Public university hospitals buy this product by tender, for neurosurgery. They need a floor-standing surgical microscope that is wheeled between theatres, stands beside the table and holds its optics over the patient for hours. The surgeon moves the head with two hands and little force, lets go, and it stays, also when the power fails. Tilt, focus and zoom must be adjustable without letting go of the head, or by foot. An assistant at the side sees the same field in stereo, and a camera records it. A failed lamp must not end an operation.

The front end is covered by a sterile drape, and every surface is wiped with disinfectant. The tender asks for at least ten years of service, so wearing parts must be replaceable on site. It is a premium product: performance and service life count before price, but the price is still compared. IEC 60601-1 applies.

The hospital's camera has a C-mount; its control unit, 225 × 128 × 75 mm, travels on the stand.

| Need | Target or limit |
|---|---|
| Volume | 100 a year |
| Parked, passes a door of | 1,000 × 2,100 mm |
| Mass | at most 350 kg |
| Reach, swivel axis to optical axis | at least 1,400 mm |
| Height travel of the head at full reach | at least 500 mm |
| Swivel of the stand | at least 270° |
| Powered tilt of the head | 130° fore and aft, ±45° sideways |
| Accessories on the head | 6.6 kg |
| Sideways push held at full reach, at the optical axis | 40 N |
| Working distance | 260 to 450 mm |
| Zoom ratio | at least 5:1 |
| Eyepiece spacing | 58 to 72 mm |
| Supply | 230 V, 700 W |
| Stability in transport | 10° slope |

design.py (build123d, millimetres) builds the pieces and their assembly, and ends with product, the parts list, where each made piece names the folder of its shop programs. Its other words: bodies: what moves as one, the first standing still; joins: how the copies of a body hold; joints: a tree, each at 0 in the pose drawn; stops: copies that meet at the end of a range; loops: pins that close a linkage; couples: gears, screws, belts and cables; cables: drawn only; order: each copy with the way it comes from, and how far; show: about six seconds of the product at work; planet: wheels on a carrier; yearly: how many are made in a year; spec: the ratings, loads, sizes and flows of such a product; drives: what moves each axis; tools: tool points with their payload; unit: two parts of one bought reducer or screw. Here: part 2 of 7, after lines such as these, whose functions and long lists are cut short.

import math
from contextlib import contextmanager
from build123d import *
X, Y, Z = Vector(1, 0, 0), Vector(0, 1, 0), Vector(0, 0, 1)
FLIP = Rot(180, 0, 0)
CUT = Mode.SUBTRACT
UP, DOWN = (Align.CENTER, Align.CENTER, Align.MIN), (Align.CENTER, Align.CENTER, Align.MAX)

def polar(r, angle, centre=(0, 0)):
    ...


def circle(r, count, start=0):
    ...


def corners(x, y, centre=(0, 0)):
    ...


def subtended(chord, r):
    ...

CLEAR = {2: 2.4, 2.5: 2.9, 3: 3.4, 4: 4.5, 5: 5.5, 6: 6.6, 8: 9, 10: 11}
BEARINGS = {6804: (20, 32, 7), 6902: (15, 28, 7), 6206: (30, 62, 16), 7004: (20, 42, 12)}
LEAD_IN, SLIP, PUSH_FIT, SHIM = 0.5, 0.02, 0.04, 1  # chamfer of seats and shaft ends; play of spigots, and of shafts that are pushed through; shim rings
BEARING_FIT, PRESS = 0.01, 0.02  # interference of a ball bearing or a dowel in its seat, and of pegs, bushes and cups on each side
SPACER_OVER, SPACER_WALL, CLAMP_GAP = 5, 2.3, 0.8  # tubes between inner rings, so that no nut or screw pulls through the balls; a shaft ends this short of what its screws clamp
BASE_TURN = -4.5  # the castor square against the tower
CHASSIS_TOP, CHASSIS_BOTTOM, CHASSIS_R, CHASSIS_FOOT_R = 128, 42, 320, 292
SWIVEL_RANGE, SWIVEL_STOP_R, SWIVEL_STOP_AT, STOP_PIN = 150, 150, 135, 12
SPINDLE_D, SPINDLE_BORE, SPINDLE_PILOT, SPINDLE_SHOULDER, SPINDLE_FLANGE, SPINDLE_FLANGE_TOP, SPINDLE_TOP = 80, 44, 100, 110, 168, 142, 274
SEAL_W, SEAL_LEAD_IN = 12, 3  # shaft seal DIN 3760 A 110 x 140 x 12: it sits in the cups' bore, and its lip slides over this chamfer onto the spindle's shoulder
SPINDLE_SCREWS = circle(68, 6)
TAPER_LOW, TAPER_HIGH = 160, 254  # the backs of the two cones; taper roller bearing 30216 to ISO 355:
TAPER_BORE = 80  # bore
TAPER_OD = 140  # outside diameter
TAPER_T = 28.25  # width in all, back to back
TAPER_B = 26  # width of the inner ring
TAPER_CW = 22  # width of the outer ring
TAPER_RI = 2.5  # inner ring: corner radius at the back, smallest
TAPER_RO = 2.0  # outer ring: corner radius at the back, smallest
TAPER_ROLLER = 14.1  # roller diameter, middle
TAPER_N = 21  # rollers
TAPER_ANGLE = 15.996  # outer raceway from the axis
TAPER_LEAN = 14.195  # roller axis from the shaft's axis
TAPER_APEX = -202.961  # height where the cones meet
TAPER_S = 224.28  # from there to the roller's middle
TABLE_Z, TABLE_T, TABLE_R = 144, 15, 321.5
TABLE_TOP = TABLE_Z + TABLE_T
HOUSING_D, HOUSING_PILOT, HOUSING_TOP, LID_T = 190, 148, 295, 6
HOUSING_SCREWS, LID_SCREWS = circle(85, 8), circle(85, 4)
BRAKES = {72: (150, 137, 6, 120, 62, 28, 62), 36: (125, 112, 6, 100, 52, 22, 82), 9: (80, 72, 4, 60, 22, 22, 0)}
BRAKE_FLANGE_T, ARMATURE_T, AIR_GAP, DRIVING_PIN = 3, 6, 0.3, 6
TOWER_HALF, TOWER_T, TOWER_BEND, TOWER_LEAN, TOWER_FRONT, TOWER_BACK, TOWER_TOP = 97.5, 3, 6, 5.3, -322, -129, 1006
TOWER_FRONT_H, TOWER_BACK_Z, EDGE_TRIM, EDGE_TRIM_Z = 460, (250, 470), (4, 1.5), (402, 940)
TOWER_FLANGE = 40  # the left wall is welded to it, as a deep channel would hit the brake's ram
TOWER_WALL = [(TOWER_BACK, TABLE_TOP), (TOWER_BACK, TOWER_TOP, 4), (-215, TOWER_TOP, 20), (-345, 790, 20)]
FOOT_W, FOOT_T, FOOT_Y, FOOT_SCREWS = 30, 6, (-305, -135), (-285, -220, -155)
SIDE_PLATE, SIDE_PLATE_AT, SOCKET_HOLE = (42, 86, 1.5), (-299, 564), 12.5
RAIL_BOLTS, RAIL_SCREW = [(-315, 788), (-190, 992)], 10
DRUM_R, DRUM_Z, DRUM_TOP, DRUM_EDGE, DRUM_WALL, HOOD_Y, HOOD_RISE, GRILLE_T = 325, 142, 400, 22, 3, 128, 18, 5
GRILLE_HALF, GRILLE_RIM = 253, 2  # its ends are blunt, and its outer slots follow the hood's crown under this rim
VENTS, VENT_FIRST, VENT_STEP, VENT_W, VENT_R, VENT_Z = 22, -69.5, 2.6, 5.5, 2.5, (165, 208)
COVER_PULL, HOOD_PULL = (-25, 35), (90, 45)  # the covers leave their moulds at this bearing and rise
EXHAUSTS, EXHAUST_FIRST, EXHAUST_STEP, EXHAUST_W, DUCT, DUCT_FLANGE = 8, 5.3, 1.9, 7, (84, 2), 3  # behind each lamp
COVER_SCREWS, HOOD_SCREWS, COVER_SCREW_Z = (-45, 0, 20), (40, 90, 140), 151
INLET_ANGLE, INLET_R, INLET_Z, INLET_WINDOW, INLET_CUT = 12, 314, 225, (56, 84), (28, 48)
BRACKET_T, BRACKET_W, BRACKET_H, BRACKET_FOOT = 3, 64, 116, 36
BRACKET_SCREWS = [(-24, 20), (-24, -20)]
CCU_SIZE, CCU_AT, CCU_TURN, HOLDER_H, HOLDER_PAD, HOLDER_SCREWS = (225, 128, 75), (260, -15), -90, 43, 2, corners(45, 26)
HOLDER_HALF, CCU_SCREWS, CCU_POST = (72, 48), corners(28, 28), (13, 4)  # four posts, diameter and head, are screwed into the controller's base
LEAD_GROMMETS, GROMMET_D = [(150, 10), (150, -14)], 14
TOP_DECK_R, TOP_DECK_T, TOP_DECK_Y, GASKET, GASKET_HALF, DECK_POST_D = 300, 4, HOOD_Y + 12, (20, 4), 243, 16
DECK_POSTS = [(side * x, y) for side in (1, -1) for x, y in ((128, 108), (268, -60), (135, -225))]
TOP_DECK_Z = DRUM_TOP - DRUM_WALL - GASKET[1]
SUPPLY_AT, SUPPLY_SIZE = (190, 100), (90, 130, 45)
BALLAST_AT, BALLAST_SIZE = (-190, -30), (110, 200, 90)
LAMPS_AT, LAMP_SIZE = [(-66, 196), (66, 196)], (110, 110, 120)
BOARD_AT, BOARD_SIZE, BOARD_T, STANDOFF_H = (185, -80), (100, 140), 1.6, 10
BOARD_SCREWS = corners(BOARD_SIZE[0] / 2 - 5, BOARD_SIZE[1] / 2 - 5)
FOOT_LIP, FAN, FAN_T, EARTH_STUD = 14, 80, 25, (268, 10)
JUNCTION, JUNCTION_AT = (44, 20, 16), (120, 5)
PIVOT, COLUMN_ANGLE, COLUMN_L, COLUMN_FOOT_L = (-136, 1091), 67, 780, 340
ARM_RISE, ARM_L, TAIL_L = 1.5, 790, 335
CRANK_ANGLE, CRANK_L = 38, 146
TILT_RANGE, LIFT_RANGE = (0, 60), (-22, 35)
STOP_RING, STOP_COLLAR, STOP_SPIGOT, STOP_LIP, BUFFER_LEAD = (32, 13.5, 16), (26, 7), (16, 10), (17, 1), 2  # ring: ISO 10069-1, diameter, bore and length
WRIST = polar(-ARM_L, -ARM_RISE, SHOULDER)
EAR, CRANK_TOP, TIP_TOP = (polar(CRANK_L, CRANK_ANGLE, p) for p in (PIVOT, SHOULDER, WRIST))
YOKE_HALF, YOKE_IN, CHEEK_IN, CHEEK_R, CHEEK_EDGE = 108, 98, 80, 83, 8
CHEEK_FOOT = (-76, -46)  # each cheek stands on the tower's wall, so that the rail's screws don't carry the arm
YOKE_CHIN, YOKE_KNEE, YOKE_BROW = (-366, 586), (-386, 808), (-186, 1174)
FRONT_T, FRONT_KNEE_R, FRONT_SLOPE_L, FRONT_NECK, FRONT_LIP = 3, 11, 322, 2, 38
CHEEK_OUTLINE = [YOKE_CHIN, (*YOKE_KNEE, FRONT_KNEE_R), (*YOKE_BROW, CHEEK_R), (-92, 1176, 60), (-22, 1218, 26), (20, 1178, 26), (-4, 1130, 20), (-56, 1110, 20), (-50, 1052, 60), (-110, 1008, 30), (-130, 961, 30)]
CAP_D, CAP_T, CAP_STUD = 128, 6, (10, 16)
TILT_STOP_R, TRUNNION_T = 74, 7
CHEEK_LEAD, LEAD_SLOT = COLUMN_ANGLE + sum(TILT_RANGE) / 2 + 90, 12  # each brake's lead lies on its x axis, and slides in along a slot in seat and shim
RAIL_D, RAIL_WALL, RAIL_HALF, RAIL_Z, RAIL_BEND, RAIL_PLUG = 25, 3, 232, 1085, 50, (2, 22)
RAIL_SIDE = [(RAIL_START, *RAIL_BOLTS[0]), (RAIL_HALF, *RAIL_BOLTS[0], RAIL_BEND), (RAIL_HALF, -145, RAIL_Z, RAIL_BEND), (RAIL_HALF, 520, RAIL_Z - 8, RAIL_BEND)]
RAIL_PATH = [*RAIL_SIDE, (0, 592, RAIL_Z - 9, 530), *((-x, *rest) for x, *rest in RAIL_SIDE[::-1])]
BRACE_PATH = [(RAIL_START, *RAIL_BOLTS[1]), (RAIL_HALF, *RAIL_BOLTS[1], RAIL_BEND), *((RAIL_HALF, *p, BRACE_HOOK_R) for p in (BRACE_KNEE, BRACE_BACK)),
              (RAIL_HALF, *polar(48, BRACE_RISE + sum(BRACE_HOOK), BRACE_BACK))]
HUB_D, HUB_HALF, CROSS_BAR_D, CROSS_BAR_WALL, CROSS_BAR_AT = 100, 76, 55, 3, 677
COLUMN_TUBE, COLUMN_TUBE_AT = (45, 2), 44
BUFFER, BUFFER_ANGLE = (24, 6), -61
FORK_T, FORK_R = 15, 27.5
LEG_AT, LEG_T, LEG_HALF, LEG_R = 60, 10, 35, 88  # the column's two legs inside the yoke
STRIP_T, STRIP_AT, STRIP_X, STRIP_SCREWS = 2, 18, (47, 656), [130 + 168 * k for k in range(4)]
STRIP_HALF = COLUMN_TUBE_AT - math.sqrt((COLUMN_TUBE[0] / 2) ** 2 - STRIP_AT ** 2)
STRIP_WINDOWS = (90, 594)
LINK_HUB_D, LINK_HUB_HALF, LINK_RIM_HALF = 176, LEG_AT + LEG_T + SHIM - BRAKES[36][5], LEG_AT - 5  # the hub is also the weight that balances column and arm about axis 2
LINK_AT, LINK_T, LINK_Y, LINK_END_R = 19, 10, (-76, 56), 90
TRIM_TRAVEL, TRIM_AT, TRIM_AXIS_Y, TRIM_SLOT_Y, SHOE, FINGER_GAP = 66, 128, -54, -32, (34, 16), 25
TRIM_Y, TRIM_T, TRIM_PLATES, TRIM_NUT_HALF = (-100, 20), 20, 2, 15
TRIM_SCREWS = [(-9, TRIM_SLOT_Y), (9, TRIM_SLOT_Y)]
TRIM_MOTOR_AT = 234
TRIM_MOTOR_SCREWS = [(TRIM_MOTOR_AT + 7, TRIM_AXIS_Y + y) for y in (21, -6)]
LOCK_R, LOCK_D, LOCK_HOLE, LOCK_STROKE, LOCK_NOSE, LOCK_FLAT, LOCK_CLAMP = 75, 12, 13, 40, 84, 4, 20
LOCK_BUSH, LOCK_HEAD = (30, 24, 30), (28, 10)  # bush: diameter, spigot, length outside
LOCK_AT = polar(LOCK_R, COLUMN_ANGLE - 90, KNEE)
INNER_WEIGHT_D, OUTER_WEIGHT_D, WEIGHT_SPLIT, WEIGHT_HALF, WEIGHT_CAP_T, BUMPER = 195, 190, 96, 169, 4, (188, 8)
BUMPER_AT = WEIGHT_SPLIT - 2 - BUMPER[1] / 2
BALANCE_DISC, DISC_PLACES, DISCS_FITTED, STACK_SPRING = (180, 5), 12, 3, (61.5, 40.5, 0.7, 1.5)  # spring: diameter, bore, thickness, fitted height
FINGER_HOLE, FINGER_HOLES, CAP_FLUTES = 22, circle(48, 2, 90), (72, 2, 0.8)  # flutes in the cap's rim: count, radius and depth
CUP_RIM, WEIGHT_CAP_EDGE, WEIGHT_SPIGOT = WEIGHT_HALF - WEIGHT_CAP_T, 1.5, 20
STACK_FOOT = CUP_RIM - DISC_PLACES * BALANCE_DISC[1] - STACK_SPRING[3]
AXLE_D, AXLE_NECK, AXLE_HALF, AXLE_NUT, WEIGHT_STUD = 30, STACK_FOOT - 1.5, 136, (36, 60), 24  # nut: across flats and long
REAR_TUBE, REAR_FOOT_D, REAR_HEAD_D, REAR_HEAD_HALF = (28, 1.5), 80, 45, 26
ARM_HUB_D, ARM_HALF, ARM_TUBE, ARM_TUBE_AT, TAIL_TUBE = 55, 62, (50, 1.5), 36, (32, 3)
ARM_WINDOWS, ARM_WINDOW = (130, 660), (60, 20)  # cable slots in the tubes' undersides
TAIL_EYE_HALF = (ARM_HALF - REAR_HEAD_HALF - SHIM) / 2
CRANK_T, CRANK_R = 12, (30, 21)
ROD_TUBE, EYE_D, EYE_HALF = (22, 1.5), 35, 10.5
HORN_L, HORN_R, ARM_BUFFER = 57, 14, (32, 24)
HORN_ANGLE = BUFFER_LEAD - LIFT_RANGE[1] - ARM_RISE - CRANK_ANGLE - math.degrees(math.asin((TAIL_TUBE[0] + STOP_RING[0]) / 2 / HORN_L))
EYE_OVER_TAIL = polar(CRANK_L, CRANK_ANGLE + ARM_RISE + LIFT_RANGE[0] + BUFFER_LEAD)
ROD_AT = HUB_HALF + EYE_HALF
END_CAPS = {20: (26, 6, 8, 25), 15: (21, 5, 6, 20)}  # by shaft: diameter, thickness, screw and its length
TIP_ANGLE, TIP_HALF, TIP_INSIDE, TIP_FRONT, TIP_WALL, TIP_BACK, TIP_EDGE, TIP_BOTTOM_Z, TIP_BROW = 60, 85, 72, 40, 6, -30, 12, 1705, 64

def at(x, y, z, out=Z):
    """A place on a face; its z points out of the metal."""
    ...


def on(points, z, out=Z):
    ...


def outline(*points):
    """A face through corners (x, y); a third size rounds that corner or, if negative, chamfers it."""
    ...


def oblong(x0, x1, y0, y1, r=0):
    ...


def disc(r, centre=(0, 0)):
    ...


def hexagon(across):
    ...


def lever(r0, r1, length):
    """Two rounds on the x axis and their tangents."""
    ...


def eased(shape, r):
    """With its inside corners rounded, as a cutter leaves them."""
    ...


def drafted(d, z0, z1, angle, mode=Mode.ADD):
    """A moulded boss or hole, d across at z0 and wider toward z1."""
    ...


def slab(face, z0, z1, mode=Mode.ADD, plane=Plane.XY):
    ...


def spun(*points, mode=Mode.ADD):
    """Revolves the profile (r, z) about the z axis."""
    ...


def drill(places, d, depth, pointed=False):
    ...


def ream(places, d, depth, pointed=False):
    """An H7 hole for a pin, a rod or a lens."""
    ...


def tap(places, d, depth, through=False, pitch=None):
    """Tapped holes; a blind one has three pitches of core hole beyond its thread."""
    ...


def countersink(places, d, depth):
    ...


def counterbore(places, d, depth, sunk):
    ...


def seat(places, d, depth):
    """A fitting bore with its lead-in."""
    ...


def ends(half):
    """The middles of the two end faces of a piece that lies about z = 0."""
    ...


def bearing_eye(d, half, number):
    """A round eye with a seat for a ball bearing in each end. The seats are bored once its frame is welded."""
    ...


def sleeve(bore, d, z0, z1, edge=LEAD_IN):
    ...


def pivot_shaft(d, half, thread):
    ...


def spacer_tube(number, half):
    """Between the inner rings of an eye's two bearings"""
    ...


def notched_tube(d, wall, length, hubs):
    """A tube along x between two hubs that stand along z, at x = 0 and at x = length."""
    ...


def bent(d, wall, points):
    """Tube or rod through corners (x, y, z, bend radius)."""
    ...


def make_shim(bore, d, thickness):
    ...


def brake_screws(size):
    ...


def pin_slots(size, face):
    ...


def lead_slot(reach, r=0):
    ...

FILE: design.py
def make_spindle():
    r, nut = SPINDLE_D / 2, TAPER_HIGH - 1
    with BuildPart() as spindle:
        spun((SPINDLE_BORE / 2, CHASSIS_TOP - 4, -1), (SPINDLE_PILOT / 2 - SLIP, CHASSIS_TOP - 4, -LEAD_IN), (SPINDLE_PILOT / 2 - SLIP, CHASSIS_TOP), (SPINDLE_FLANGE / 2, CHASSIS_TOP, -LEAD_IN),
             (SPINDLE_FLANGE / 2, SPINDLE_FLANGE_TOP, -LEAD_IN), (SPINDLE_SHOULDER / 2, SPINDLE_FLANGE_TOP), (SPINDLE_SHOULDER / 2, TAPER_LOW, -SEAL_LEAD_IN), (r, TAPER_LOW),
             (r, nut - 4), (r - 1.5, nut - 4), (r - 1.5, nut), (r, nut), (r, SPINDLE_TOP, -1.5), (SPINDLE_BORE / 2, SPINDLE_TOP, -1))  # M80 x 2 above the relief
        countersink(on(SPINDLE_SCREWS, SPINDLE_FLANGE_TOP), 10, SPINDLE_FLANGE_TOP - CHASSIS_TOP)
        pin_slots(72, Pos(0, 0, SPINDLE_TOP))
    return spindle.part


def make_taper_cone():
    half = math.radians(TAPER_ANGLE - TAPER_LEAN)  # the roller's own taper
    slope = math.tan(math.radians(TAPER_LEAN) - half)
    long = 0.68 * TAPER_B
    low, high = TAPER_T - 0.87 * TAPER_B, TAPER_T - 0.19 * TAPER_B  # the raceway lies between two ribs
    r_low, r_high = (low - TAPER_APEX) * slope + 0.05, (high - TAPER_APEX) * slope + 0.05
    cage = (TAPER_BORE + TAPER_OD) / 4 + 0.2 * TAPER_ROLLER
    flare = 0.41 * TAPER_B * math.tan(math.radians(TAPER_LEAN))
    with BuildPart() as ring:
        with Locations((0, 0, (low + high) / 2)):
            Cone(cage - flare, cage + flare, 0.82 * TAPER_B)
            Cone(cage - flare - 0.12 * TAPER_ROLLER, cage + flare - 0.12 * TAPER_ROLLER, 0.82 * TAPER_B, mode=Mode.SUBTRACT)
        with Locations(*[Rot(0, 0, 360 * k / TAPER_N) * Pos(0, 0, TAPER_APEX) * Rot(0, TAPER_LEAN, 0) * Pos(0, 0, TAPER_S) for k in range(TAPER_N)]):
            Cone((TAPER_S - long / 2) * math.tan(half), (TAPER_S + long / 2) * math.tan(half), long)
        with BuildSketch(Plane.XZ):
            Polygon((TAPER_BORE / 2, TAPER_T - TAPER_B), (r_low + 0.12 * TAPER_ROLLER, TAPER_T - TAPER_B), (r_low + 0.12 * TAPER_ROLLER, low), (r_low, low), (r_high, high),
                    (r_high + 0.35 * TAPER_ROLLER, high), (r_high + 0.35 * TAPER_ROLLER, TAPER_T), (TAPER_BORE / 2, TAPER_T), align=None)
        revolve(axis=Axis.Z)
        fillet(ring.edges().filter_by(GeomType.CIRCLE).group_by(Axis.Z)[-1].sort_by(SortBy.RADIUS)[0], TAPER_RI)
    return ring.part


def make_taper_cup():
    slope = math.tan(math.radians(TAPER_ANGLE))
    with BuildPart() as ring:
        Cylinder(TAPER_OD / 2, TAPER_CW, align=(Align.CENTER, Align.CENTER, Align.MIN))
        fillet(ring.edges().filter_by(GeomType.CIRCLE).sort_by(Axis.Z)[0], TAPER_RO)
        Cone(0.04 - TAPER_APEX * slope, 0.04 + (TAPER_CW - TAPER_APEX) * slope, TAPER_CW, align=(Align.CENTER, Align.CENTER, Align.MIN), mode=Mode.SUBTRACT)
    return ring.part


def make_spindle_seal():
    with BuildPart() as seal:
        spun((SPINDLE_SHOULDER / 2, 0), (TAPER_OD / 2, 0), (TAPER_OD / 2, SEAL_W), (TAPER_OD / 2 - 3, SEAL_W), (TAPER_OD / 2 - 3, 3), (SPINDLE_SHOULDER / 2 + 3, 3), (SPINDLE_SHOULDER / 2, 7))
    return seal.part


def slotted_nut(thread, d, height):
    sleeve(thread, d, 0, height, 0.06 * height)
    with PolarLocations(d / 2, 4):
        Box(d / 16, d / 10, height, align=UP, mode=CUT)


def make_spindle_nut():
    with BuildPart() as nut:
        slotted_nut(SPINDLE_D, 105, 18)
    return nut.part


def make_swivel_housing():
    r, low, high = TAPER_OD / 2 - PRESS, TAPER_LOW + TAPER_T, TAPER_HIGH - TAPER_T
    with BuildPart() as housing:
        spun((r, TABLE_Z + 3, -1), (HOUSING_PILOT / 2, TABLE_Z + 3, -LEAD_IN), (HOUSING_PILOT / 2, TABLE_TOP), (HOUSING_D / 2, TABLE_TOP, -LEAD_IN), (HOUSING_D / 2, HOUSING_TOP, -LEAD_IN),
             (r + 1, HOUSING_TOP, -1), (r + 1, TAPER_HIGH + 2), (r, TAPER_HIGH), (r, high), (r - 7, high), (r - 7, low), (r, low))
        tap(on(HOUSING_SCREWS, TABLE_TOP, -Z), 8, 18)
        tap(on(LID_SCREWS, HOUSING_TOP), 6, 13)
    return housing.part


def make_brake_lid():
    with BuildPart() as lid:
        sleeve(BRAKES[72][3] + 0.6, HOUSING_D, 0, LID_T, 0)
        drill(on(LID_SCREWS, LID_T), CLEAR[6], LID_T)
        tap(on(brake_screws(72), LID_T), 6, LID_T, through=True)
    return lid.part


def table_stops():
    return [polar(SWIVEL_STOP_R, SWIVEL_STOP_AT + BASE_TURN - way * (SWIVEL_RANGE + subtended(STOP_PIN, SWIVEL_STOP_R))) for way in (1, -1)]


def foot_screws():
    return [(side * (TOWER_HALF - TOWER_T - FOOT_W / 2), y) for side in (1, -1) for y in FOOT_SCREWS]


def unit_screws(size, centre=(0, 0)):
    return corners(size[0] / 2 - 10, size[1] / 2 + FOOT_LIP / 2, centre)


def junction_screws(centre=(0, 0)):
    return [(centre[0] + x, centre[1]) for x in (16, -16)]


def rim(angles, r):
    return [at(*polar(r, angle), COVER_SCREW_Z, Vector(*polar(1, angle))) for angle in angles]


def inlet_frame():
    return Rot(0, 0, INLET_ANGLE) * Pos(INLET_R, 0, TABLE_TOP)


def make_turntable():
    with BuildPart() as table:
        slab(disc(TABLE_R) + oblong(-TOWER_HALF, TOWER_HALF, TOWER_FRONT - 1, 0, TOWER_BEND + TOWER_T), TABLE_Z, TABLE_TOP)
        drill([Pos(0, 0, TABLE_TOP)], HOUSING_PILOT + 0.4, TABLE_T)
        countersink(on(HOUSING_SCREWS, TABLE_Z, -Z), 8, TABLE_T)
        ream(on(table_stops(), TABLE_TOP), STOP_PIN, TABLE_T)
        tap(on(foot_screws(), TABLE_TOP), 8, TABLE_T, through=True)
        countersink(on(DECK_POSTS, TABLE_Z, -Z), 5, TABLE_T)
        tap(on(junction_screws(JUNCTION_AT), TABLE_TOP), 4, 10)
        for centre, size in [(SUPPLY_AT, SUPPLY_SIZE), (BALLAST_AT, BALLAST_SIZE), *((lamp, LAMP_SIZE) for lamp in LAMPS_AT)]:
            tap(on(unit_screws(size, centre), TABLE_TOP), 4, 10)
        tap(moved(inlet_frame(), on(BRACKET_SCREWS, 0)) + on([EARTH_STUD], TABLE_TOP), 4, 11)
        tap(moved(Pos(*BOARD_AT), on(BOARD_SCREWS, TABLE_TOP)), 3, 7)
        tap(rim([*COVER_SCREWS, *(180 - a for a in COVER_SCREWS), *HOOD_SCREWS], TABLE_R), 4, 10)
    return table.part


# ---------------------------------------------------------------- tower, drum and electrics

def on_tower(y, z, *radius):
    """From the stand's (y, z) to the tower's own (height along its front, depth behind it)."""
    p = Vector(y - TOWER_FRONT, z - TABLE_TOP).rotate(Axis.Z, -TOWER_LEAN)
    return p.Y, p.X, *radius


def tower_wall():
    fold = TOWER_BEND + TOWER_T
    return [(0, fold), *(on_tower(*p) for p in TOWER_WALL), (TOWER_FRONT_H, fold + 8, 3), (TOWER_FRONT_H, fold)]


def make_tower():
    """Lies on its front: y is its height, z its depth."""
    fold, inside = TOWER_BEND + TOWER_T, TOWER_HALF - TOWER_T
    with BuildPart() as tower:
        slab(outline((-TOWER_HALF, fold), (-TOWER_HALF, 0, fold), (TOWER_HALF, 0, fold), (TOWER_HALF, fold),
                     (inside, fold), (inside, TOWER_T, TOWER_BEND), (-inside, TOWER_T, TOWER_BEND), (-inside, fold)), -TOWER_FRONT_H, 0, plane=Plane.XZ)
        slab(oblong(0, TOWER_FRONT_H, fold, TOWER_FLANGE), inside, TOWER_HALF, plane=Plane.YZ)
        slab(outline(*tower_wall()), -TOWER_HALF, -inside, plane=Plane.YZ)
        drill([at(-TOWER_HALF, *on_tower(*p), -X) for p in RAIL_BOLTS], CLEAR[RAIL_SCREW], TOWER_T)
        drill([at(-TOWER_HALF, *on_tower(*SIDE_PLATE_AT), -X)], SOCKET_HOLE, TOWER_T)
    return tower.part


def make_tower_wall():
    with BuildPart() as wall:
        slab(outline(*tower_wall()) & oblong(-100, 1000, TOWER_FLANGE, 500), TOWER_HALF - TOWER_T, TOWER_HALF, plane=Plane.YZ)
        drill([at(TOWER_HALF, *on_tower(*p), X) for p in RAIL_BOLTS], CLEAR[RAIL_SCREW], TOWER_T)
        drill([at(TOWER_HALF, *on_tower(*LOCK_AT), X)], LOCK_BUSH[1] + 0.3, TOWER_T)
    return wall.part


def make_tower_back():
    with BuildPart() as back:
        slab(oblong(TOWER_T - TOWER_HALF, TOWER_HALF - TOWER_T, *TOWER_BACK_Z), 0, TOWER_T)
    return back.part


def make_tower_foot():
    with BuildPart() as foot:
        slab(oblong(-FOOT_W / 2, FOOT_W / 2, *FOOT_Y), 0, FOOT_T)
        drill(on([(0, y) for y in FOOT_SCREWS], FOOT_T), CLEAR[8], FOOT_T)
    return foot.part


def make_edge_trim():
    """Along z, round the rear edge of the tower's wall."""
    (w, t), half = EDGE_TRIM, (EDGE_TRIM_Z[1] - EDGE_TRIM_Z[0]) / 2
    with BuildPart() as trim:
        slab(outline((-TOWER_T, 0), (0, 0), (0, -w), (t, -w), (t, t, t), (-TOWER_T, t)), -half, half)
    return trim.part


def make_side_plate():
    w, h, t = SIDE_PLATE
    with BuildPart() as plate:
        slab(oblong(-w / 2, w / 2, -h / 2, h / 2, 5), 0, t)
        drill([Pos(0, 0, t)], SOCKET_HOLE, t)
    return plate.part


def make_pedal_socket():
    with BuildPart() as socket:
        spun((0, -16), (6, -16), (6, 0), (8.5, 0), (8.5, 2.5, -1), (4, 2.5), (4, -6), (0, -6))
    return socket.part


def make_socket_nut():
    with BuildPart() as nut:
        slab(hexagon(15), 0, 3)
        drill([Pos(0, 0, 3)], 12, 3)
    return nut.part


def drum(inset, rise=0):
    r, top = DRUM_R - inset, DRUM_TOP - inset
    crown = [(r, top - rise / 8, DRUM_EDGE - inset), (0.5 * r, top + rise, 400), (0, top + rise)] if rise else [(r, top, DRUM_EDGE - inset), (0, top)]
    return (0, DRUM_Z), (r, DRUM_Z), *crown


def cover_opening(angle, width, z0, z1, leaves=COVER_PULL, r=0):
    """A moulded opening in the drum's wall: its sides follow the pull, and widen inward."""
    bearing, rise = leaves
    pull, sag = Vector(*polar(1, bearing - angle), math.tan(math.radians(rise))), width ** 2 / 8 / DRUM_R
    rims = []
    for depth in (-1, DRUM_WALL + sag + 1):
        wider, place = 0.06 * depth, Rot(0, 0, angle) * Pos(Vector(DRUM_R, 0, 0) - pull * (depth / pull.X)) * Plane.YZ.location
        rims.append(place * oblong(-width / 2 - wider, width / 2 + wider, z0 - wider, z1 + wider, r and r + wider).outer_wire())
    return Solid.make_loft(rims, ruled=True)


def side_cover():
    """The right half of the drum in front of the hood."""
    edge, back = TOWER_HALF + 1, TOWER_BACK + 1
    with BuildPart() as cover:
        spun(*drum(0))
        spun(*drum(DRUM_WALL), mode=CUT)
        slab(outline((0.15, HOOD_Y - 0.3), (0.15, back), (edge, back), (edge, -DRUM_R), (DRUM_R + 1, -DRUM_R), (DRUM_R + 1, HOOD_Y - 0.3)), 0, DRUM_TOP, Mode.INTERSECT)
        slab(outline((back, DRUM_TOP), (back, DRUM_TOP - 15), (back + 10, DRUM_TOP - 15)), 0, edge, CUT, Plane.YZ)
        add([cover_opening(VENT_FIRST + k * VENT_STEP, VENT_W, *VENT_Z, r=VENT_R) for k in range(VENTS)], mode=CUT)
    return cover.part


def holder_frame():
    return Pos(*CCU_AT, DRUM_TOP) * Rot(0, 0, CCU_TURN)


def make_right_drum_cover():
    with BuildPart() as cover:
        add(side_cover())
        add(cover_opening(INLET_ANGLE, INLET_WINDOW[0], INLET_Z - INLET_WINDOW[1] / 2, INLET_Z + INLET_WINDOW[1] / 2), mode=CUT)
        drill(rim(COVER_SCREWS, DRUM_R + 1), CLEAR[4], 6)
        drill(moved(holder_frame(), on(HOLDER_SCREWS, 0)), 4, DRUM_WALL)
        drill(on(LEAD_GROMMETS, DRUM_TOP), GROMMET_D, DRUM_WALL)
    return cover.part


def make_left_drum_cover():
    with BuildPart() as cover:
        add(mirror(side_cover(), Plane.YZ, mode=Mode.PRIVATE))
        drill(rim([180 - angle for angle in COVER_SCREWS], DRUM_R + 1), CLEAR[4], 6)
    return cover.part


def make_lamp_hood():
    with BuildPart() as hood:
        spun(*drum(0, HOOD_RISE))
        spun(*drum(DRUM_WALL, HOOD_RISE), mode=CUT)
        slab(oblong(-DRUM_R, DRUM_R, HOOD_Y, DRUM_R + 1), 0, DRUM_TOP + 2 * HOOD_RISE, Mode.INTERSECT)
        z = TABLE_TOP + LAMP_SIZE[2] / 2
        add([cover_opening(90 + side * (EXHAUST_FIRST + k * EXHAUST_STEP), EXHAUST_W, z + 2 - FAN / 2, z - 2 + FAN / 2, HOOD_PULL) for side in (1, -1) for k in range(EXHAUSTS)], mode=CUT)
        drill(rim(HOOD_SCREWS, DRUM_R + 1), CLEAR[4], 6)
    return hood.part


def make_hood_grille():
    """Closes the step between the drum and the hood, and lets cool air in above the lamps."""
    with BuildPart() as grille:
        spun(*drum(DRUM_WALL + 0.1, HOOD_RISE))
        slab(oblong(-GRILLE_HALF, GRILLE_HALF, HOOD_Y, HOOD_Y + GRILLE_T), DRUM_TOP - DRUM_WALL, DRUM_TOP + 2 * HOOD_RISE, Mode.INTERSECT)
        with BuildPart(mode=CUT):
            with Locations((0, HOOD_Y, DRUM_TOP + 6.5)), GridLocations(12, 1, 25, 1):
                Box(8, 4 * GRILLE_T, 9)
            spun(*drum(DRUM_WALL + 0.1 + GRILLE_RIM, HOOD_RISE), mode=Mode.INTERSECT)
    return grille.part


def make_top_deck():
    edge = TOWER_HALF + 1
    with BuildPart() as deck:
        slab(disc(TOP_DECK_R) & outline((-DRUM_R, TOP_DECK_Y), (-DRUM_R, -DRUM_R), (-edge, -DRUM_R), (-edge, TOWER_BACK + 3, 2), (edge, TOWER_BACK + 3, 2), (edge, -DRUM_R), (DRUM_R, -DRUM_R), (DRUM_R, TOP_DECK_Y)), -TOP_DECK_T, 0)
        countersink(on(DECK_POSTS, 0), 5, TOP_DECK_T)
        drill(on(LEAD_GROMMETS, 0), GROMMET_D + 4, TOP_DECK_T)
    return deck.part


def make_deck_post():
    half = (TOP_DECK_Z - TOP_DECK_T - TABLE_TOP) / 2
    with BuildPart() as post:
        sleeve(0, DECK_POST_D, -half, half)
        tap(ends(half), 5, 14)
    return post.part


def make_seam_gasket():
    """Squeezed from 6. It runs under the covers' seams, and on under the controller's holder."""
    (w, t), x, y = GASKET, GASKET_HALF, CCU_AT[1]
    with BuildPart() as strip:
        slab(oblong(-w / 2, w / 2, TOWER_BACK + 12, HOOD_Y) + oblong(-x - w / 2, x + w / 2, HOOD_Y - w / 2, HOOD_Y + w / 2), 0, t)
        slab(oblong(-w / 2, x + 44, y - 22 - w / 2, y - 22 + w / 2), 0, t)
    return strip.part


def holder_outline(inset):
    x, y = (half - inset for half in HOLDER_HALF)
    return oblong(-x, x, -y, y, 36 - inset)


def holder_tub(inset):
    """Wider at its rim, for draft."""
    with BuildPart() as tub:
        loft([Pos(0, 0, z) * holder_outline(less) for z, less in ((inset, inset + 1), (HOLDER_H, inset))], ruled=True)
        fillet(tub.edges().group_by(Axis.Z)[0], 8 - inset)
    return tub.part


def make_controller_holder():
    with BuildPart() as holder:
        add(holder_tub(0))
        add(holder_tub(DRUM_WALL), mode=CUT)
        with Locations(*HOLDER_SCREWS):
            drafted(6.5, 14, 1, 1)
            drafted(2.7, 14, 0, 0.6, CUT)
        with Locations(*on(CCU_SCREWS, 0)):
            Cylinder(CCU_POST[0] / 2, HOLDER_H + HOLDER_PAD, align=UP)
        counterbore(on(CCU_SCREWS, 0, -Z), 4, HOLDER_H + HOLDER_PAD, HOLDER_H + HOLDER_PAD - CCU_POST[1])
    return holder.part


def make_holder_pad():
    with BuildPart() as pad:
        for inset, mode in ((0, Mode.ADD), (DRUM_WALL, CUT)):
            slab(holder_outline(inset), 0, HOLDER_PAD, mode)
    return pad.part


def make_camera_controller():
    w, d, h = CCU_SIZE
    with BuildPart() as box:
        Box(w, d, h, align=UP)
        fillet(box.edges().filter_by(Axis.X), 3)
        slab(oblong(5 - d / 2, d / 2 - 5, 5, h - 5, 2), w / 2 - 3, w / 2, CUT, Plane.YZ)
        slab(oblong(-d, d, -1, h + 1) - oblong(0.6 - d / 2, d / 2 - 0.6, 0.6, h - 0.6, 2.4), w / 2 - 13, w / 2 - 12, CUT, Plane.YZ)  # the bezel's seam
        slab(oblong(-34, d / 2 - 8, 34, h - 8, 2), w / 2 - 3, w / 2, plane=Plane.YZ)
        for y in range(-22, 50, 17):
            slab(disc(4.5, (y, 19)), w / 2 - 3, w / 2 + 4, plane=Plane.YZ)
        drill([at(x, -d / 2, 16, -Y) for x in (w / 2 - 45, 45 - w / 2)], 7, 1.5)
        drill(on(CCU_SCREWS, 0, -Z), 4, 8)
    return box.part


def cased_unit(size):
    w, d, h = size
    Box(w, d, h, align=UP)
    Box(w, d + 2 * FOOT_LIP, 2, align=UP)
    drill(on(unit_screws(size), 2), CLEAR[4], 2)
    with Locations((0, 0, h)), GridLocations(1, 9, 1, d // 9 - 2):
        Box(w - 20, 4, 8, mode=CUT)


def make_power_supply():
    with BuildPart() as unit:
        cased_unit(SUPPLY_SIZE)
    return unit.part


def make_lamp_ballast():
    with BuildPart() as unit:
        cased_unit(BALLAST_SIZE)
    return unit.part


def fan_screws(z):
    return on(corners(35.75, 35.75), z)


FAN_SEAT = Pos(0, LAMP_SIZE[1] / 2, LAMP_SIZE[2] / 2) * Rot(-90, 0, 0)


def make_xenon_lamp():
    with BuildPart() as unit:
        cased_unit(LAMP_SIZE)
        with Locations(at(0, -LAMP_SIZE[1] / 2, LAMP_SIZE[2] / 2, -Y)):  # heat filter and fibre port
            Cylinder(18, 8, align=UP)
            Cylinder(8, 16, align=UP)
        drill([FAN_SEAT], FAN - 6, 10)
        drill(moved(FAN_SEAT, fan_screws(0)), 4, 10)
    return unit.part


def make_fibre_junction():
    """The two legs of the light guide, one from each lamp, are mixed here into the one that goes to the head."""
    w, d, h = JUNCTION
    with BuildPart() as block:
        slab(oblong(-w / 2, w / 2, -d / 2, d / 2, 3), 0, 3)
        slab(oblong(-10, 10, -d / 2, d / 2), 3, h)
        drill(on(junction_screws(), 3), CLEAR[4], 3)
    return block.part


def make_lamp_fan():
    with BuildPart() as fan:
        slab(oblong(-FAN / 2, FAN / 2, -FAN / 2, FAN / 2, 4), 0, FAN_T)
        drill([Pos(0, 0, FAN_T)], FAN - 4, FAN_T)
        Cylinder(16, FAN_T - 2, align=UP)
        with PolarLocations(0, 2, 0, 180):
            Box(FAN - 2, 3, 2, align=UP)
        with Locations((0, 0, FAN_T / 2)), PolarLocations(25, 7):
            Box(22, 20, 1.2, rotation=(40, 0, 0))
        drill(fan_screws(FAN_T), CLEAR[4], FAN_T)
    return fan.part


def make_lamp_duct():
    """Leads the fan's hot air to the slots of the hood. z = 0 lies on the fan."""
    half, wall, (x, y) = DUCT[0] / 2, DUCT[1], LAMPS_AT[1]
    with BuildPart() as duct:
        slab(oblong(-half, half, -half, half, 5), 0, FAN)
        slab(oblong(wall - half, half - wall, wall - half, half - wall, 5 - wall), DUCT_FLANGE, FAN, CUT)
        slab(disc(DRUM_R - DRUM_WALL - 1.5, (-x, -y - LAMP_SIZE[1] / 2 - FAN_T)), -FAN, FAN, Mode.INTERSECT, Plane.XZ)
        drill([Pos(0, 0, DUCT_FLANGE)], FAN - 4, DUCT_FLANGE)
        drill(fan_screws(DUCT_FLANGE), CLEAR[4], DUCT_FLANGE)
    return duct.part


def make_inlet_bracket():
    t = BRACKET_T
    with BuildPart() as bracket:
        slab(outline((-BRACKET_FOOT, 0), (0, 0, 2 * t), (0, BRACKET_H), (-t, BRACKET_H), (-t, t, t), (-BRACKET_FOOT, t)), -BRACKET_W / 2, BRACKET_W / 2, plane=Plane.XZ)
        drill(on(BRACKET_SCREWS, t), CLEAR[4], t)
        slab(Pos(0, INLET_Z - TABLE_TOP) * oblong(-INLET_CUT[0] / 2, INLET_CUT[0] / 2, -INLET_CUT[1] / 2, INLET_CUT[1] / 2), -t, 0, CUT, Plane.YZ)
        tap([at(0, y, INLET_Z - TABLE_TOP, X) for y in (20, -20)], 3, t, through=True)
    return bracket.part


def make_mains_inlet():
    """IEC 60320 C14 with switch and fuse drawer."""
    with BuildPart() as inlet:
        Box(INLET_CUT[0] - 0.6, INLET_CUT[1] - 0.6, 28, align=DOWN)
        slab(oblong(-24, 24, -28, 28, 6), 0, 3)
        slab(outline((-12, -22), (12, -22), (12, -6, -4), (-12, -6, -4)), -14, 3, CUT)
        slab(oblong(-10, 10, 9, 22, 1), 3, 6)
        slab(oblong(-11, 11, -3, 5), 2, 3, CUT)
        drill(on([(20, 0), (-20, 0)], 3), CLEAR[3], 3)
    return inlet.part


def make_mains_connector():
    """IEC 60320 C13, angled away from the switch; z = 0 is the inlet's face."""
    half = 12 + 2 * PRESS
    with BuildPart() as connector:
        slab(outline((-half, -22), (half, -22), (half, -6, -4), (-half, -6, -4)), -16, 0)
        slab(oblong(-14, 14, -26, -4, 5), 0, 24)
        slab(disc(6, (0, 16)), 26, 50, plane=Plane.XZ)
    return connector.part


def make_earth_washer():
    return make_shim(4.3, 8, 0.5)


def make_earth_lug():
    with BuildPart() as lug:
        slab(Rot(0, 0, 90) * lever(4.5, 2.5, 14), 0, 0.8)
        drill([Pos(0, 0, 0.8)], 4.3, 0.8)
        slab(disc(2.2, (0, 2.2)), -16, -9, plane=Plane.XZ)
    return lug.part


def board_shape(w, h):
    return oblong(-w / 2, w / 2, -h / 2, h / 2)


def make_main_board():
    with BuildPart() as board:
        slab(board_shape(*BOARD_SIZE), 0, BOARD_T)
        drill(on(BOARD_SCREWS, BOARD_T), 3.2, BOARD_T)
    return board.part


def make_board_standoff():
    with BuildPart() as post:
        slab(hexagon(5.5), 0, STANDOFF_H)
        Cylinder(1.5, 6, align=DOWN)
        drill([Pos(0, 0, STANDOFF_H)], 3, 7)
    return post.part


# ---------------------------------------------------------------- yoke and rails

def from_pivot(points):
    return [(y - PIVOT[0], z - PIVOT[1], *radius) for y, z, *radius in points]

def yoke_cheek(side):
    """x and y are the stand's y and z from the main pivot; z is its x."""
    shape, low, out = outline(*from_pivot(CHEEK_OUTLINE)), 180 + COLUMN_ANGLE, Z * side
    outer, wall, floor, inner = (side * x for x in (YOKE_HALF, YOKE_IN, YOKE_IN - SHIM, CHEEK_IN))
    with BuildSketch() as notch:  # the stop ring's room
        add(disc(2 * CHEEK_R) - disc(TILT_STOP_R - 1) & outline((0, 0), polar(4 * CHEEK_R, low + TILT_RANGE[0]), polar(4 * CHEEK_R, low + TILT_RANGE[1])))
        offset(amount=STOP_RING[0] / 2)
    with BuildPart() as cheek:
        slab(shape, wall, outer)
        fillet(cheek.faces().sort_by(Axis((0, 0, 0), out))[-1].edges(), CHEEK_EDGE)
        slab(eased((shape & Rot(0, 0, CRANK_ANGLE) * lever(CHEEK_R, 60, 56)) + oblong(*CHEEK_FOOT, TOWER_TOP - PIVOT[1], 0), 4) - notch.sketch, inner, wall)
        drill(on([(0, 0)], outer, out), BRAKES[36][0] + 0.4, SHIM + BRAKE_FLANGE_T + TRUNNION_T)
        seat(on([(0, 0)], floor, out), BRAKES[36][3], YOKE_IN - SHIM - CHEEK_IN)  # both cheeks are bored in line once the yoke is welded
        tap(moved(Rot(0, 0, CHEEK_LEAD), on(brake_screws(36), floor, out)), 6, YOKE_IN - SHIM - CHEEK_IN, through=True)
        slab(Rot(0, 0, CHEEK_LEAD) * lead_slot(CHEEK_R + 8), inner, wall, CUT)
        countersink(on(from_pivot([EAR]), outer, out), 8, YOKE_HALF - YOKE_IN)
        drill(on(from_pivot(RAIL_BOLTS), outer, out), CLEAR[RAIL_SCREW], YOKE_HALF - YOKE_IN)
    return cheek.part


def make_right_cheek():
    return yoke_cheek(1)


def make_left_cheek():
    return yoke_cheek(-1)


def front_cover_sizes():
    """The angle of the slope, the length of the face below the knee, and the bend between them."""
    chin, slope = Vector(YOKE_KNEE) - Vector(YOKE_CHIN), Vector(YOKE_BROW) - Vector(YOKE_KNEE)
    return math.degrees(math.atan2(slope.Y, slope.X)), chin.length, chin.get_angle(slope)


def make_front_cover():
    """Lies on its slope, the knee at the origin; y runs up the slope and z into the yoke."""
    _, chin, bend = front_cover_sizes()
    t, top, radius = FRONT_T, FRONT_SLOPE_L, FRONT_KNEE_R
    low = polar(chin, 180 - bend)
    with BuildPart() as cover:
        slab(outline(low, (0, 0, radius), (top, 0), (top, t), (t * math.tan(math.radians(bend / 2)), t, radius - t), polar(t, 90 - bend, low)), -YOKE_IN, YOKE_IN, plane=Plane.YZ)
        end = top + FRONT_NECK + 3 * t
        slab(outline((top, 0), (end, 0, 3 * t), (end, FRONT_LIP), (end - t, FRONT_LIP), (end - t, t, 2 * t), (top, t)), 1 - CHEEK_IN, CHEEK_IN - 1, plane=Plane.YZ)
    return cover.part


def make_trunnion():
    """z = 0 is the end of the hub that it carries."""
    flange, _, _, _, bore, length, _ = BRAKES[36]
    under, r, width = length + BRAKE_FLANGE_T, BEARINGS[6206][0] / 2 - SLIP / 2, BEARINGS[6206][2]
    with BuildPart() as trunnion:
        spun((0, -width), (r, -width, -1), (r, 0), (19, 0, -LEAD_IN), (19, length - 2), (bore / 2 - SLIP, length - 2, -LEAD_IN), (bore / 2 - SLIP, under),
             (flange / 2, under, -LEAD_IN), (flange / 2, under + TRUNNION_T, -LEAD_IN), (0, under + TRUNNION_T))
        tap([Pos(0, 0, under + TRUNNION_T)], CAP_STUD[0], CAP_STUD[1] + 3)
        countersink(on(brake_screws(36), under + TRUNNION_T), 6, TRUNNION_T)
    return trunnion.part


def make_pivot_cap():
    """Screws in by hand."""
    r, length = CAP_STUD[0] / 2, CAP_STUD[1]
    with BuildPart() as cap:
        spun((0, -length), (r, -length, -1), (r, -4), (r - 1.1, -4), (r - 1.1, 0), (CAP_D / 2, 0), (CAP_D / 2, CAP_T, 4), (0, CAP_T))
    return cap.part


def make_push_rail():
    with BuildPart() as rail:
        bent(RAIL_D, RAIL_WALL, RAIL_PATH)
    return rail.part


def brace_path(side):
    return [(side * x, *rest) for x, *rest in BRACE_PATH]


def brace(side):
    """Its end is notched along the rail's axis."""
    a, b = (Vector(side * x, y, z) for x, y, z, _ in RAIL_SIDE[2:])
    with BuildPart() as tube:
        bent(RAIL_D, RAIL_WALL, brace_path(side))
        drill([at(*(a + (b - a) * ((BRACE_PATH[-1][1] - 2 * RAIL_D - a.Y) / (b - a).Y)), a - b)], RAIL_D, 4 * RAIL_D)
    return tube.part


def make_right_brace():
    return brace(1)


def make_left_brace():
    return brace(-1)


def make_rail_plug():
    collar, length = RAIL_PLUG
    r = RAIL_D / 2 - RAIL_WALL - 0.1
    with BuildPart() as plug:
        spun((0, 0), (RAIL_D / 2, 0), (RAIL_D / 2, collar), (r, collar), (r, length, -1), (0, length))
        tap([FLIP], RAIL_SCREW, length, through=True)
    return plug.part


# ---------------------------------------------------------------- column, link and counterweight

def braked_hub(d, half):
    bearing_eye(d, half, 6206)
    for end in ends(half):
        pin_slots(36, end)


def make_main_hub():
    with BuildPart() as hub:
        braked_hub(HUB_D, HUB_HALF)
    return hub.part


def make_link_hub():
    with BuildPart() as hub:
        braked_hub(LINK_HUB_D, LINK_HUB_HALF)
        sleeve(BRAKES[36][3] + 4, LINK_HUB_D, -LINK_RIM_HALF, LINK_RIM_HALF)
        drill(on([polar(LOCK_R, COLUMN_ANGLE - 90 + ARM_RISE)], -LINK_RIM_HALF, -Z), LOCK_HOLE, LINK_RIM_HALF - LOCK_NOSE + LOCK_STROKE + 2, pointed=True)
    return hub.part


def make_column_tube():
    with BuildPart() as tube:
        notched_tube(*COLUMN_TUBE, CROSS_BAR_AT, (HUB_D, CROSS_BAR_D))
    return tube.part


def make_cross_bar():
    with BuildPart() as bar:
        sleeve(CROSS_BAR_D - 2 * CROSS_BAR_WALL, CROSS_BAR_D, -HUB_HALF, HUB_HALF, 0)
    return bar.part


def make_tail_buffer():
    w, t = BUFFER
    with BuildPart() as pad:
        slab((disc(CROSS_BAR_D / 2 + t) - disc(CROSS_BAR_D / 2)) & oblong(0, CROSS_BAR_D, -w / 2, w / 2), -w / 2, w / 2)
    return pad.part


def make_fork_plate():
    """The arm's pivot is at the origin; z = 0 is the inner face."""
    with BuildPart() as plate:
        slab(Rot(0, 0, 180) * lever(FORK_R, FORK_R, COLUMN_L - CROSS_BAR_AT), 0, FORK_T)
        seat([FLIP], BEARINGS[6804][1] - BEARING_FIT, BEARINGS[6804][2])
        drill([FLIP], BEARINGS[6804][1] - 3, FORK_T)
    return plate.part


def make_column_leg():
    """The column's foot is at the origin, the main hub toward +x."""
    with BuildPart() as leg:
        with BuildSketch() as shape:
            Circle(LEG_R)
            add(oblong(0, COLUMN_FOOT_L - math.sqrt((HUB_D / 2) ** 2 - (LEG_HALF - 3) ** 2), -LEG_HALF, LEG_HALF))
            fillet([v for v in shape.vertices() if 0 < v.X < LEG_R], 10)
            add(disc(HUB_D / 2, (COLUMN_FOOT_L, 0)), mode=CUT)
        extrude(amount=LEG_T)
        seat([Pos(0, 0, LEG_T)], BRAKES[36][3], LEG_T)  # both legs are bored in line once the column is welded
        tap(on(brake_screws(36), LEG_T), 6, LEG_T, through=True)
        slab(lead_slot(BRAKES[36][3] / 2 + 14, 4), 0, LEG_T, CUT)
        drill([Pos(COLUMN_FOOT_L - TILT_STOP_R, 0, LEG_T)], STOP_SPIGOT[0] + 0.2, LEG_T)
        drill(on(circle(LOCK_R, 2, 90), LEG_T), LOCK_HOLE, LEG_T)
    return leg.part


def make_stop_stud():
    """Its collar lies on z = 0, and its spigot is welded from behind. The ring is pushed over the lip."""
    (_, bore, length), (collar, h), (spigot, depth), (lip, t) = STOP_RING, STOP_COLLAR, STOP_SPIGOT, STOP_LIP
    with BuildPart() as stud:
        spun((0, -depth), (spigot / 2, -depth, -1.5), (spigot / 2, 0), (collar / 2, 0), (collar / 2, h, -LEAD_IN), (bore / 2, h), (bore / 2, h + length), (lip / 2, h + length), (lip / 2, h + length + t, -LEAD_IN), (0, h + length + t))
    return stud.part


def make_stop_ring():
    d, bore, length = STOP_RING
    with BuildPart() as ring:
        sleeve(bore, d, 0, length, 0)
    return ring.part


def make_lock_bush():
    """z = 0 lies on the tower's wall."""
    d, spigot, length = LOCK_BUSH
    with BuildPart() as bush:
        spun((0, LOCK_NOSE - TOWER_HALF), (spigot / 2, LOCK_NOSE - TOWER_HALF, -1), (spigot / 2, 0), (d / 2, 0), (d / 2, length, -1), (0, length))
        seat([Pos(0, 0, length)], LOCK_D, length + TOWER_HALF - LOCK_NOSE)
        tap([at(d / 2, 0, LOCK_CLAMP, X)], 6, (d - LOCK_D) / 2 + 1, through=True)
    return bush.part


def lock_bolt():
    """As it leaves the lathe; drawn back, with z = 0 on the tower's wall."""
    r, nose, neck = LOCK_D / 2 - 0.05, LOCK_NOSE - TOWER_HALF, LOCK_BUSH[2] + LOCK_STROKE + 8
    with BuildPart() as turned:
        spun((0, nose), (r, nose, -2), (r, neck), (LOCK_HEAD[0] / 2, neck, -2), (LOCK_HEAD[0] / 2, neck + LOCK_HEAD[1], 3), (0, neck + LOCK_HEAD[1]))
    return turned.part


def make_lock_bolt():
    """The clamp's screw bears on its flat, whose ends are the stops."""
    with BuildPart() as bolt:
        add(lock_bolt())
        slab(oblong(LOCK_FLAT, LOCK_D, -LOCK_D, LOCK_D), LOCK_CLAMP - 3, LOCK_CLAMP + LOCK_STROKE + 3, CUT)
    return bolt.part


def cable_strip():
    slab(oblong(*STRIP_X, -STRIP_HALF, STRIP_HALF, 2), 0, STRIP_T)
    drill(on([(x, 0) for x in STRIP_SCREWS], STRIP_T), CLEAR[5], STRIP_T)


def make_front_strip():
    with BuildPart() as strip:
        cable_strip()
    return strip.part


def strip_window(inset=0):
    return oblong(inset - 30, 30 - inset, inset - 20, 20 - inset, 6 - inset)


def make_rear_strip():
    with BuildPart() as strip:
        cable_strip()
        for x in STRIP_WINDOWS:
            slab(Pos(x, 0) * strip_window(), 0, STRIP_T, CUT)
    return strip.part


def make_window_grommet():
    with BuildPart() as grommet:
        slab(strip_window() - strip_window(1.2), -1, STRIP_T + 1)
    return grommet.part


def make_strip_standoff():
    with BuildPart() as post:
        slab(hexagon(8), -STRIP_AT, STRIP_AT)
        drill([Pos(0, 0, STRIP_AT)], 5, 2 * STRIP_AT)
    return post.part


def shoe_shape(travel=0, play=0):
    half, r = (SHOE[0] - SHOE[1]) / 2, SHOE[1] / 2
    return Pos(-half, TRIM_SLOT_Y) * lever(r - play, r - play, 2 * (half + play) + travel).moved(Pos(-play, 0))


def link_plate(face, out):
    with BuildSketch() as shape:
        add(eased(oblong(0, TAIL_L, *LINK_Y) + disc(LINK_END_R, (TAIL_L, 0)), 10))
        add(disc(LINK_HUB_D / 2), mode=CUT)
        add(Pos(TRIM_AT, 0) * shoe_shape(TRIM_TRAVEL), mode=CUT)
    slab(shape.sketch, 0, LINK_T)
    drill([Pos(TAIL_L, 0, LINK_T)], AXLE_D + 0.3, LINK_T)
    countersink(on(TRIM_MOTOR_SCREWS, face, out), 5, LINK_T)


def make_right_link_plate():
    with BuildPart() as plate:
        link_plate(LINK_T, Z)
    return plate.part


def make_left_link_plate():
    with BuildPart() as plate:
        link_plate(0, -Z)
    return plate.part


def make_trim_shoe():
    with BuildPart() as shoe:
        slab(shoe_shape(play=0.3), 0, LINK_T + 0.6)
        drill(on(TRIM_SCREWS, LINK_T + 0.6), CLEAR[6], LINK_T + 0.6)
    return shoe.part


def make_trim_weight():
    near, far = -TRIM_AT, TAIL_L - TRIM_AT - TRIM_TRAVEL
    with BuildPart() as weight:
        with BuildSketch() as shape:
            add(oblong(near, far, *TRIM_Y))
            add(disc(LEG_R + FINGER_GAP, (near, 0)), mode=CUT)
            add(disc(INNER_WEIGHT_D / 2 + FINGER_GAP, (far, 0)), mode=CUT)
            fillet(shape.vertices(), 1)
        extrude(amount=TRIM_T / 2, both=True)
        drill(on(TRIM_SCREWS, TRIM_T / 2), CLEAR[6], TRIM_T)
    return weight.part


def trim_round(r, x0, x1, mode=Mode.ADD):
    slab(disc(r, (TRIM_AXIS_Y, 0)), x0, x1, mode, Plane.YZ)


def make_trim_motor():
    x = TRIM_MOTOR_AT
    with BuildPart() as motor:
        slab(oblong(x, x + 14, TRIM_AXIS_Y - 19, TRIM_AXIS_Y + 28, 2), -LINK_AT, LINK_AT)
        trim_round(18, x + 14, x + 44)
        trim_round(16, x + 44, x + 80)
        trim_round(4.05, x, x + 12, CUT)
        for out in (Z, -Z):
            drill(on(TRIM_MOTOR_SCREWS, LINK_AT * out.Z, out), 5, 10)
    return motor.part


def make_trim_screw():
    with BuildPart() as screw:
        trim_round(8, TRIM_AT - TRIM_NUT_HALF - 4, TRIM_MOTOR_AT - 0.5)  # Tr16 x 4
        trim_round(4, TRIM_MOTOR_AT - 0.5, TRIM_MOTOR_AT + 11.9)
    return screw.part


def make_trim_nut():
    x0, x1 = TRIM_AT - TRIM_NUT_HALF, TRIM_AT + TRIM_NUT_HALF
    with BuildPart() as nut:
        slab(oblong(x0, x1, TRIM_AXIS_Y - 14, TRIM_SLOT_Y + 10, 2), 0.3 - LINK_AT, LINK_AT - 0.3)
        trim_round(8.1, x0, x1, CUT)
        drill(moved(Pos(TRIM_AT, 0), on(TRIM_SCREWS, LINK_AT - 0.3)), 6, 2 * LINK_AT)
    return nut.part


def make_weight_axle():
    r, neck = (AXLE_D - PUSH_FIT) / 2, AXLE_NECK
    half = [(0, AXLE_HALF), (12, AXLE_HALF, -2), (12, neck + 6), (9.8, neck + 6), (9.8, neck), (r, neck, -1)]  # M24 at each end
    with BuildPart() as axle:
        spun(*half, *((x, -z, *edge) for x, z, *edge in half[::-1]))
    return axle.part


def make_inner_weight():
    z0, r, ring = LINK_AT + LINK_T, INNER_WEIGHT_D / 2, (BUMPER_AT - BUMPER[1] / 2, BUMPER_AT + BUMPER[1] / 2)
    with BuildPart() as weight:
        spun((AXLE_D / 2 + 0.1, z0, -1), (r, z0, -1), (r, ring[0]), (BUMPER[0] / 2, ring[0]), (BUMPER[0] / 2, ring[1]), (r, ring[1]), (r, WEIGHT_SPLIT, -LEAD_IN), (AXLE_D / 2 + 0.1, WEIGHT_SPLIT, -1))
    return weight.part


def make_outer_weight():
    r, room = OUTER_WEIGHT_D / 2, BALANCE_DISC[0] / 2 + 0.5
    with BuildPart() as weight:
        spun((AXLE_D / 2 + 0.1, WEIGHT_SPLIT, -1), (r, WEIGHT_SPLIT, -1.5), (r, CUP_RIM, -0.3), (room, CUP_RIM, -1), (room, STACK_FOOT), (AXLE_D / 2 + 0.1, STACK_FOOT, -LEAD_IN))
    return weight.part


def make_axle_nut():
    """Tightened against the one at the other end. It carries the discs, and the cap screws into it."""
    with BuildPart() as nut:
        slab(hexagon(AXLE_NUT[0]), 0, AXLE_NUT[1])
        drill([Pos(0, 0, AXLE_NUT[1])], 24, AXLE_NUT[1])
    return nut.part


def make_balance_disc():
    with BuildPart() as plate:
        sleeve(42, BALANCE_DISC[0], 0, BALANCE_DISC[1], 0)
        drill(on(FINGER_HOLES, BALANCE_DISC[1]), FINGER_HOLE, BALANCE_DISC[1])
    return plate.part


def make_stack_spring():
    """Squeezed by 0.3: it keeps the discs quiet, and the cap's thread tight."""
    d, bore, t, height = STACK_SPRING
    with BuildPart() as spring:
        spun((d / 2, 0), (d / 2, t), (bore / 2 + 1, height), (bore / 2, height), (bore / 2, height - t), (d / 2 - 1, 0))
    return spring.part


def make_weight_cap():
    """Screws in by hand, by its fluted rim. z = 0 lies on the cup's rim."""
    count, r, depth = CAP_FLUTES
    with BuildPart() as cap:
        slab(disc(OUTER_WEIGHT_D / 2), 0, WEIGHT_CAP_T)
        fillet(cap.edges().group_by(Axis.Z)[-1], WEIGHT_CAP_EDGE)
        with PolarLocations(OUTER_WEIGHT_D / 2 + r - depth, count):
            Cylinder(r, WEIGHT_CAP_T, align=UP, mode=CUT)
        drill([Pos(0, 0, WEIGHT_CAP_T)], WEIGHT_SPIGOT, WEIGHT_CAP_T)
    return cap.part


def make_cap_stud():
    """Its collar centres the disc spring."""
    r, pilot = WEIGHT_SPIGOT / 2 - 0.1, STACK_SPRING[1] / 2 - 0.25
    with BuildPart() as stud:
        spun((0, -WEIGHT_STUD), (12, -WEIGHT_STUD, -2), (12, -7), (9.8, -7), (9.8, -1), (pilot, -1), (pilot, 0), (r, 0), (r, WEIGHT_CAP_T), (0, WEIGHT_CAP_T))
    return stud.part


def make_bumper_ring():
    with BuildPart() as ring:
        Torus(sum(BUMPER) / 2, BUMPER[1] / 2)
    return ring.part


def make_rear_tube():
    with BuildPart() as tube:
        notched_tube(*REAR_TUBE, COLUMN_L + COLUMN_FOOT_L, (REAR_FOOT_D, REAR_HEAD_D))
    return tube.part


def make_rear_foot():
    with BuildPart() as eye:
        bearing_eye(REAR_FOOT_D, LINK_AT - SHIM, 6206)
    return eye.part


def make_rear_head():
    with BuildPart() as eye:
        bearing_eye(REAR_HEAD_D, REAR_HEAD_HALF, 6804)
    return eye.part


# ---------------------------------------------------------------- arm, crank and levelling rods

def make_arm_hub():
    with BuildPart() as hub:
        bearing_eye(ARM_HUB_D, ARM_HALF, 6804)
    return hub.part


def make_wrist_hub():
    with BuildPart() as hub:
        bearing_eye(ARM_HUB_D, ARM_HALF, 6804)
    return hub.part


def arm_window(inset=0):
    x, y = (size / 2 - inset for size in ARM_WINDOW)
    return oblong(-x, x, -y, y, y)


def make_arm_tube():
    with BuildPart() as tube:
        notched_tube(*ARM_TUBE, ARM_L, (ARM_HUB_D, ARM_HUB_D))
        for x in ARM_WINDOWS:
            slab(Pos(x, 0) * arm_window(), -ARM_TUBE[0], 0, CUT, Plane.XZ)
    return tube.part


def make_slot_grommet():
    (d, wall), length = ARM_TUBE, ARM_WINDOW[0]
    with BuildPart() as grommet:
        slab(arm_window() - arm_window(1.2), -d, 0, plane=Plane.XZ)
        slab(disc(d / 2 + 1) - disc(d / 2 - wall - 1), -length, length, Mode.INTERSECT, Plane.YZ)
    return grommet.part


def make_tail_tube():
    with BuildPart() as tube:
        notched_tube(*TAIL_TUBE, TAIL_L, (ARM_HUB_D, REAR_HEAD_D))
    return tube.part


def make_tail_eye():
    with BuildPart() as eye:
        sleeve(0, REAR_HEAD_D, -TAIL_EYE_HALF, TAIL_EYE_HALF)
        ream([Pos(0, 0, TAIL_EYE_HALF)], 20, 2 * TAIL_EYE_HALF)
    return eye.part


def make_arm_buffer():
    """A saddle on the tail tube, which lies along x."""
    length, width = ARM_BUFFER
    with BuildPart() as pad:
        slab(oblong(0, EYE_OVER_TAIL[1] - EYE_D / 2, -width / 2, width / 2, 2) - disc(TAIL_TUBE[0] / 2), -length / 2, length / 2, plane=Plane.YZ)
    return pad.part


def make_crank_plate():
    with BuildPart() as plate:
        slab(eased(lever(*CRANK_R, CRANK_L) + Rot(0, 0, HORN_ANGLE) * lever(CRANK_R[0] - 4, HORN_R, HORN_L), 10), 0, CRANK_T)
        seat([Pos(0, 0, CRANK_T)], 20, CRANK_T)
        seat([Pos(CRANK_L, 0, CRANK_T)], 15, CRANK_T)
        drill(on([polar(HORN_L, HORN_ANGLE)], CRANK_T), STOP_SPIGOT[0] + 0.2, CRANK_T)
    return plate.part


def make_level_tube():
    with BuildPart() as tube:
        notched_tube(*ROD_TUBE, COLUMN_L, (EYE_D, EYE_D))
    return tube.part


def make_level_eye():
    with BuildPart() as eye:
        bearing_eye(EYE_D, EYE_HALF, 6902)
    return eye.part


def make_upper_tube():
    with BuildPart() as tube:
        notched_tube(*ROD_TUBE, ARM_L, (EYE_D, EYE_D))
    return tube.part


def make_upper_eye():
    with BuildPart() as eye:
        bearing_eye(EYE_D, ARM_HALF, 6902)
    return eye.part


def make_hub_spacer():
    with BuildPart() as tube:
        spacer_tube(6804, ARM_HALF)
    return tube.part


def make_tail_spacer():
    with BuildPart() as tube:
        spacer_tube(6804, REAR_HEAD_HALF)
    return tube.part


def make_eye_spacer():
    with BuildPart() as tube:
        spacer_tube(6902, ARM_HALF)
    return tube.part


def make_arm_shaft():
    with BuildPart() as shaft:
        pivot_shaft(20, HUB_HALF + BEARINGS[6804][2] - CLAMP_GAP, 8)
    return shaft.part


def make_crank_shaft():
    with BuildPart() as shaft:
        pivot_shaft(15, ROD_AT + EYE_HALF - CLAMP_GAP, 6)
    return shaft.part


def make_tail_shaft():
    with BuildPart() as shaft:
        pivot_shaft(20, ARM_HALF, 8)
    return shaft.part


def end_cap(shaft):
    d, t, screw, _ = END_CAPS[shaft]
    spun((0, 0), (d / 2, 0), (d / 2, t, -1), (0, t))
    countersink([Pos(0, 0, t)], screw, t)


def make_large_end_cap():
    with BuildPart() as cap:
        end_cap(20)
    return cap.part


def make_small_end_cap():
    with BuildPart() as cap:
        end_cap(15)
    return cap.part


def make_ear_pin():
    """z = 0 lies against the ear."""
    length, r = 2 * EYE_HALF + SHIM, (15 - SLIP) / 2
    with BuildPart() as pin:
        spun((0, -CLAMP_GAP), (r, -CLAMP_GAP, -LEAD_IN), (r, -length), (END_CAPS[15][0] / 2, -length), (END_CAPS[15][0] / 2, -length - 3, -1), (0, -length - 3))
        tap([Pos(0, 0, -CLAMP_GAP)], 8, 16.5)
    return pin.part


# ---------------------------------------------------------------- tip, guard and cage

def tip_frame():
    return Location(Plane((0, *WRIST), x_dir=(0, *polar(1, TIP_ANGLE)), z_dir=X))


def on_tip(y, z):
    return tuple(Vector(y - WRIST[0], z - WRIST[1]).rotate(Axis.Z, -TIP_ANGLE))[:2]


def tip_face(point):
    return Pos(point[0], TIP_FRONT, point[1]) * Rot(-90, 0, 0)
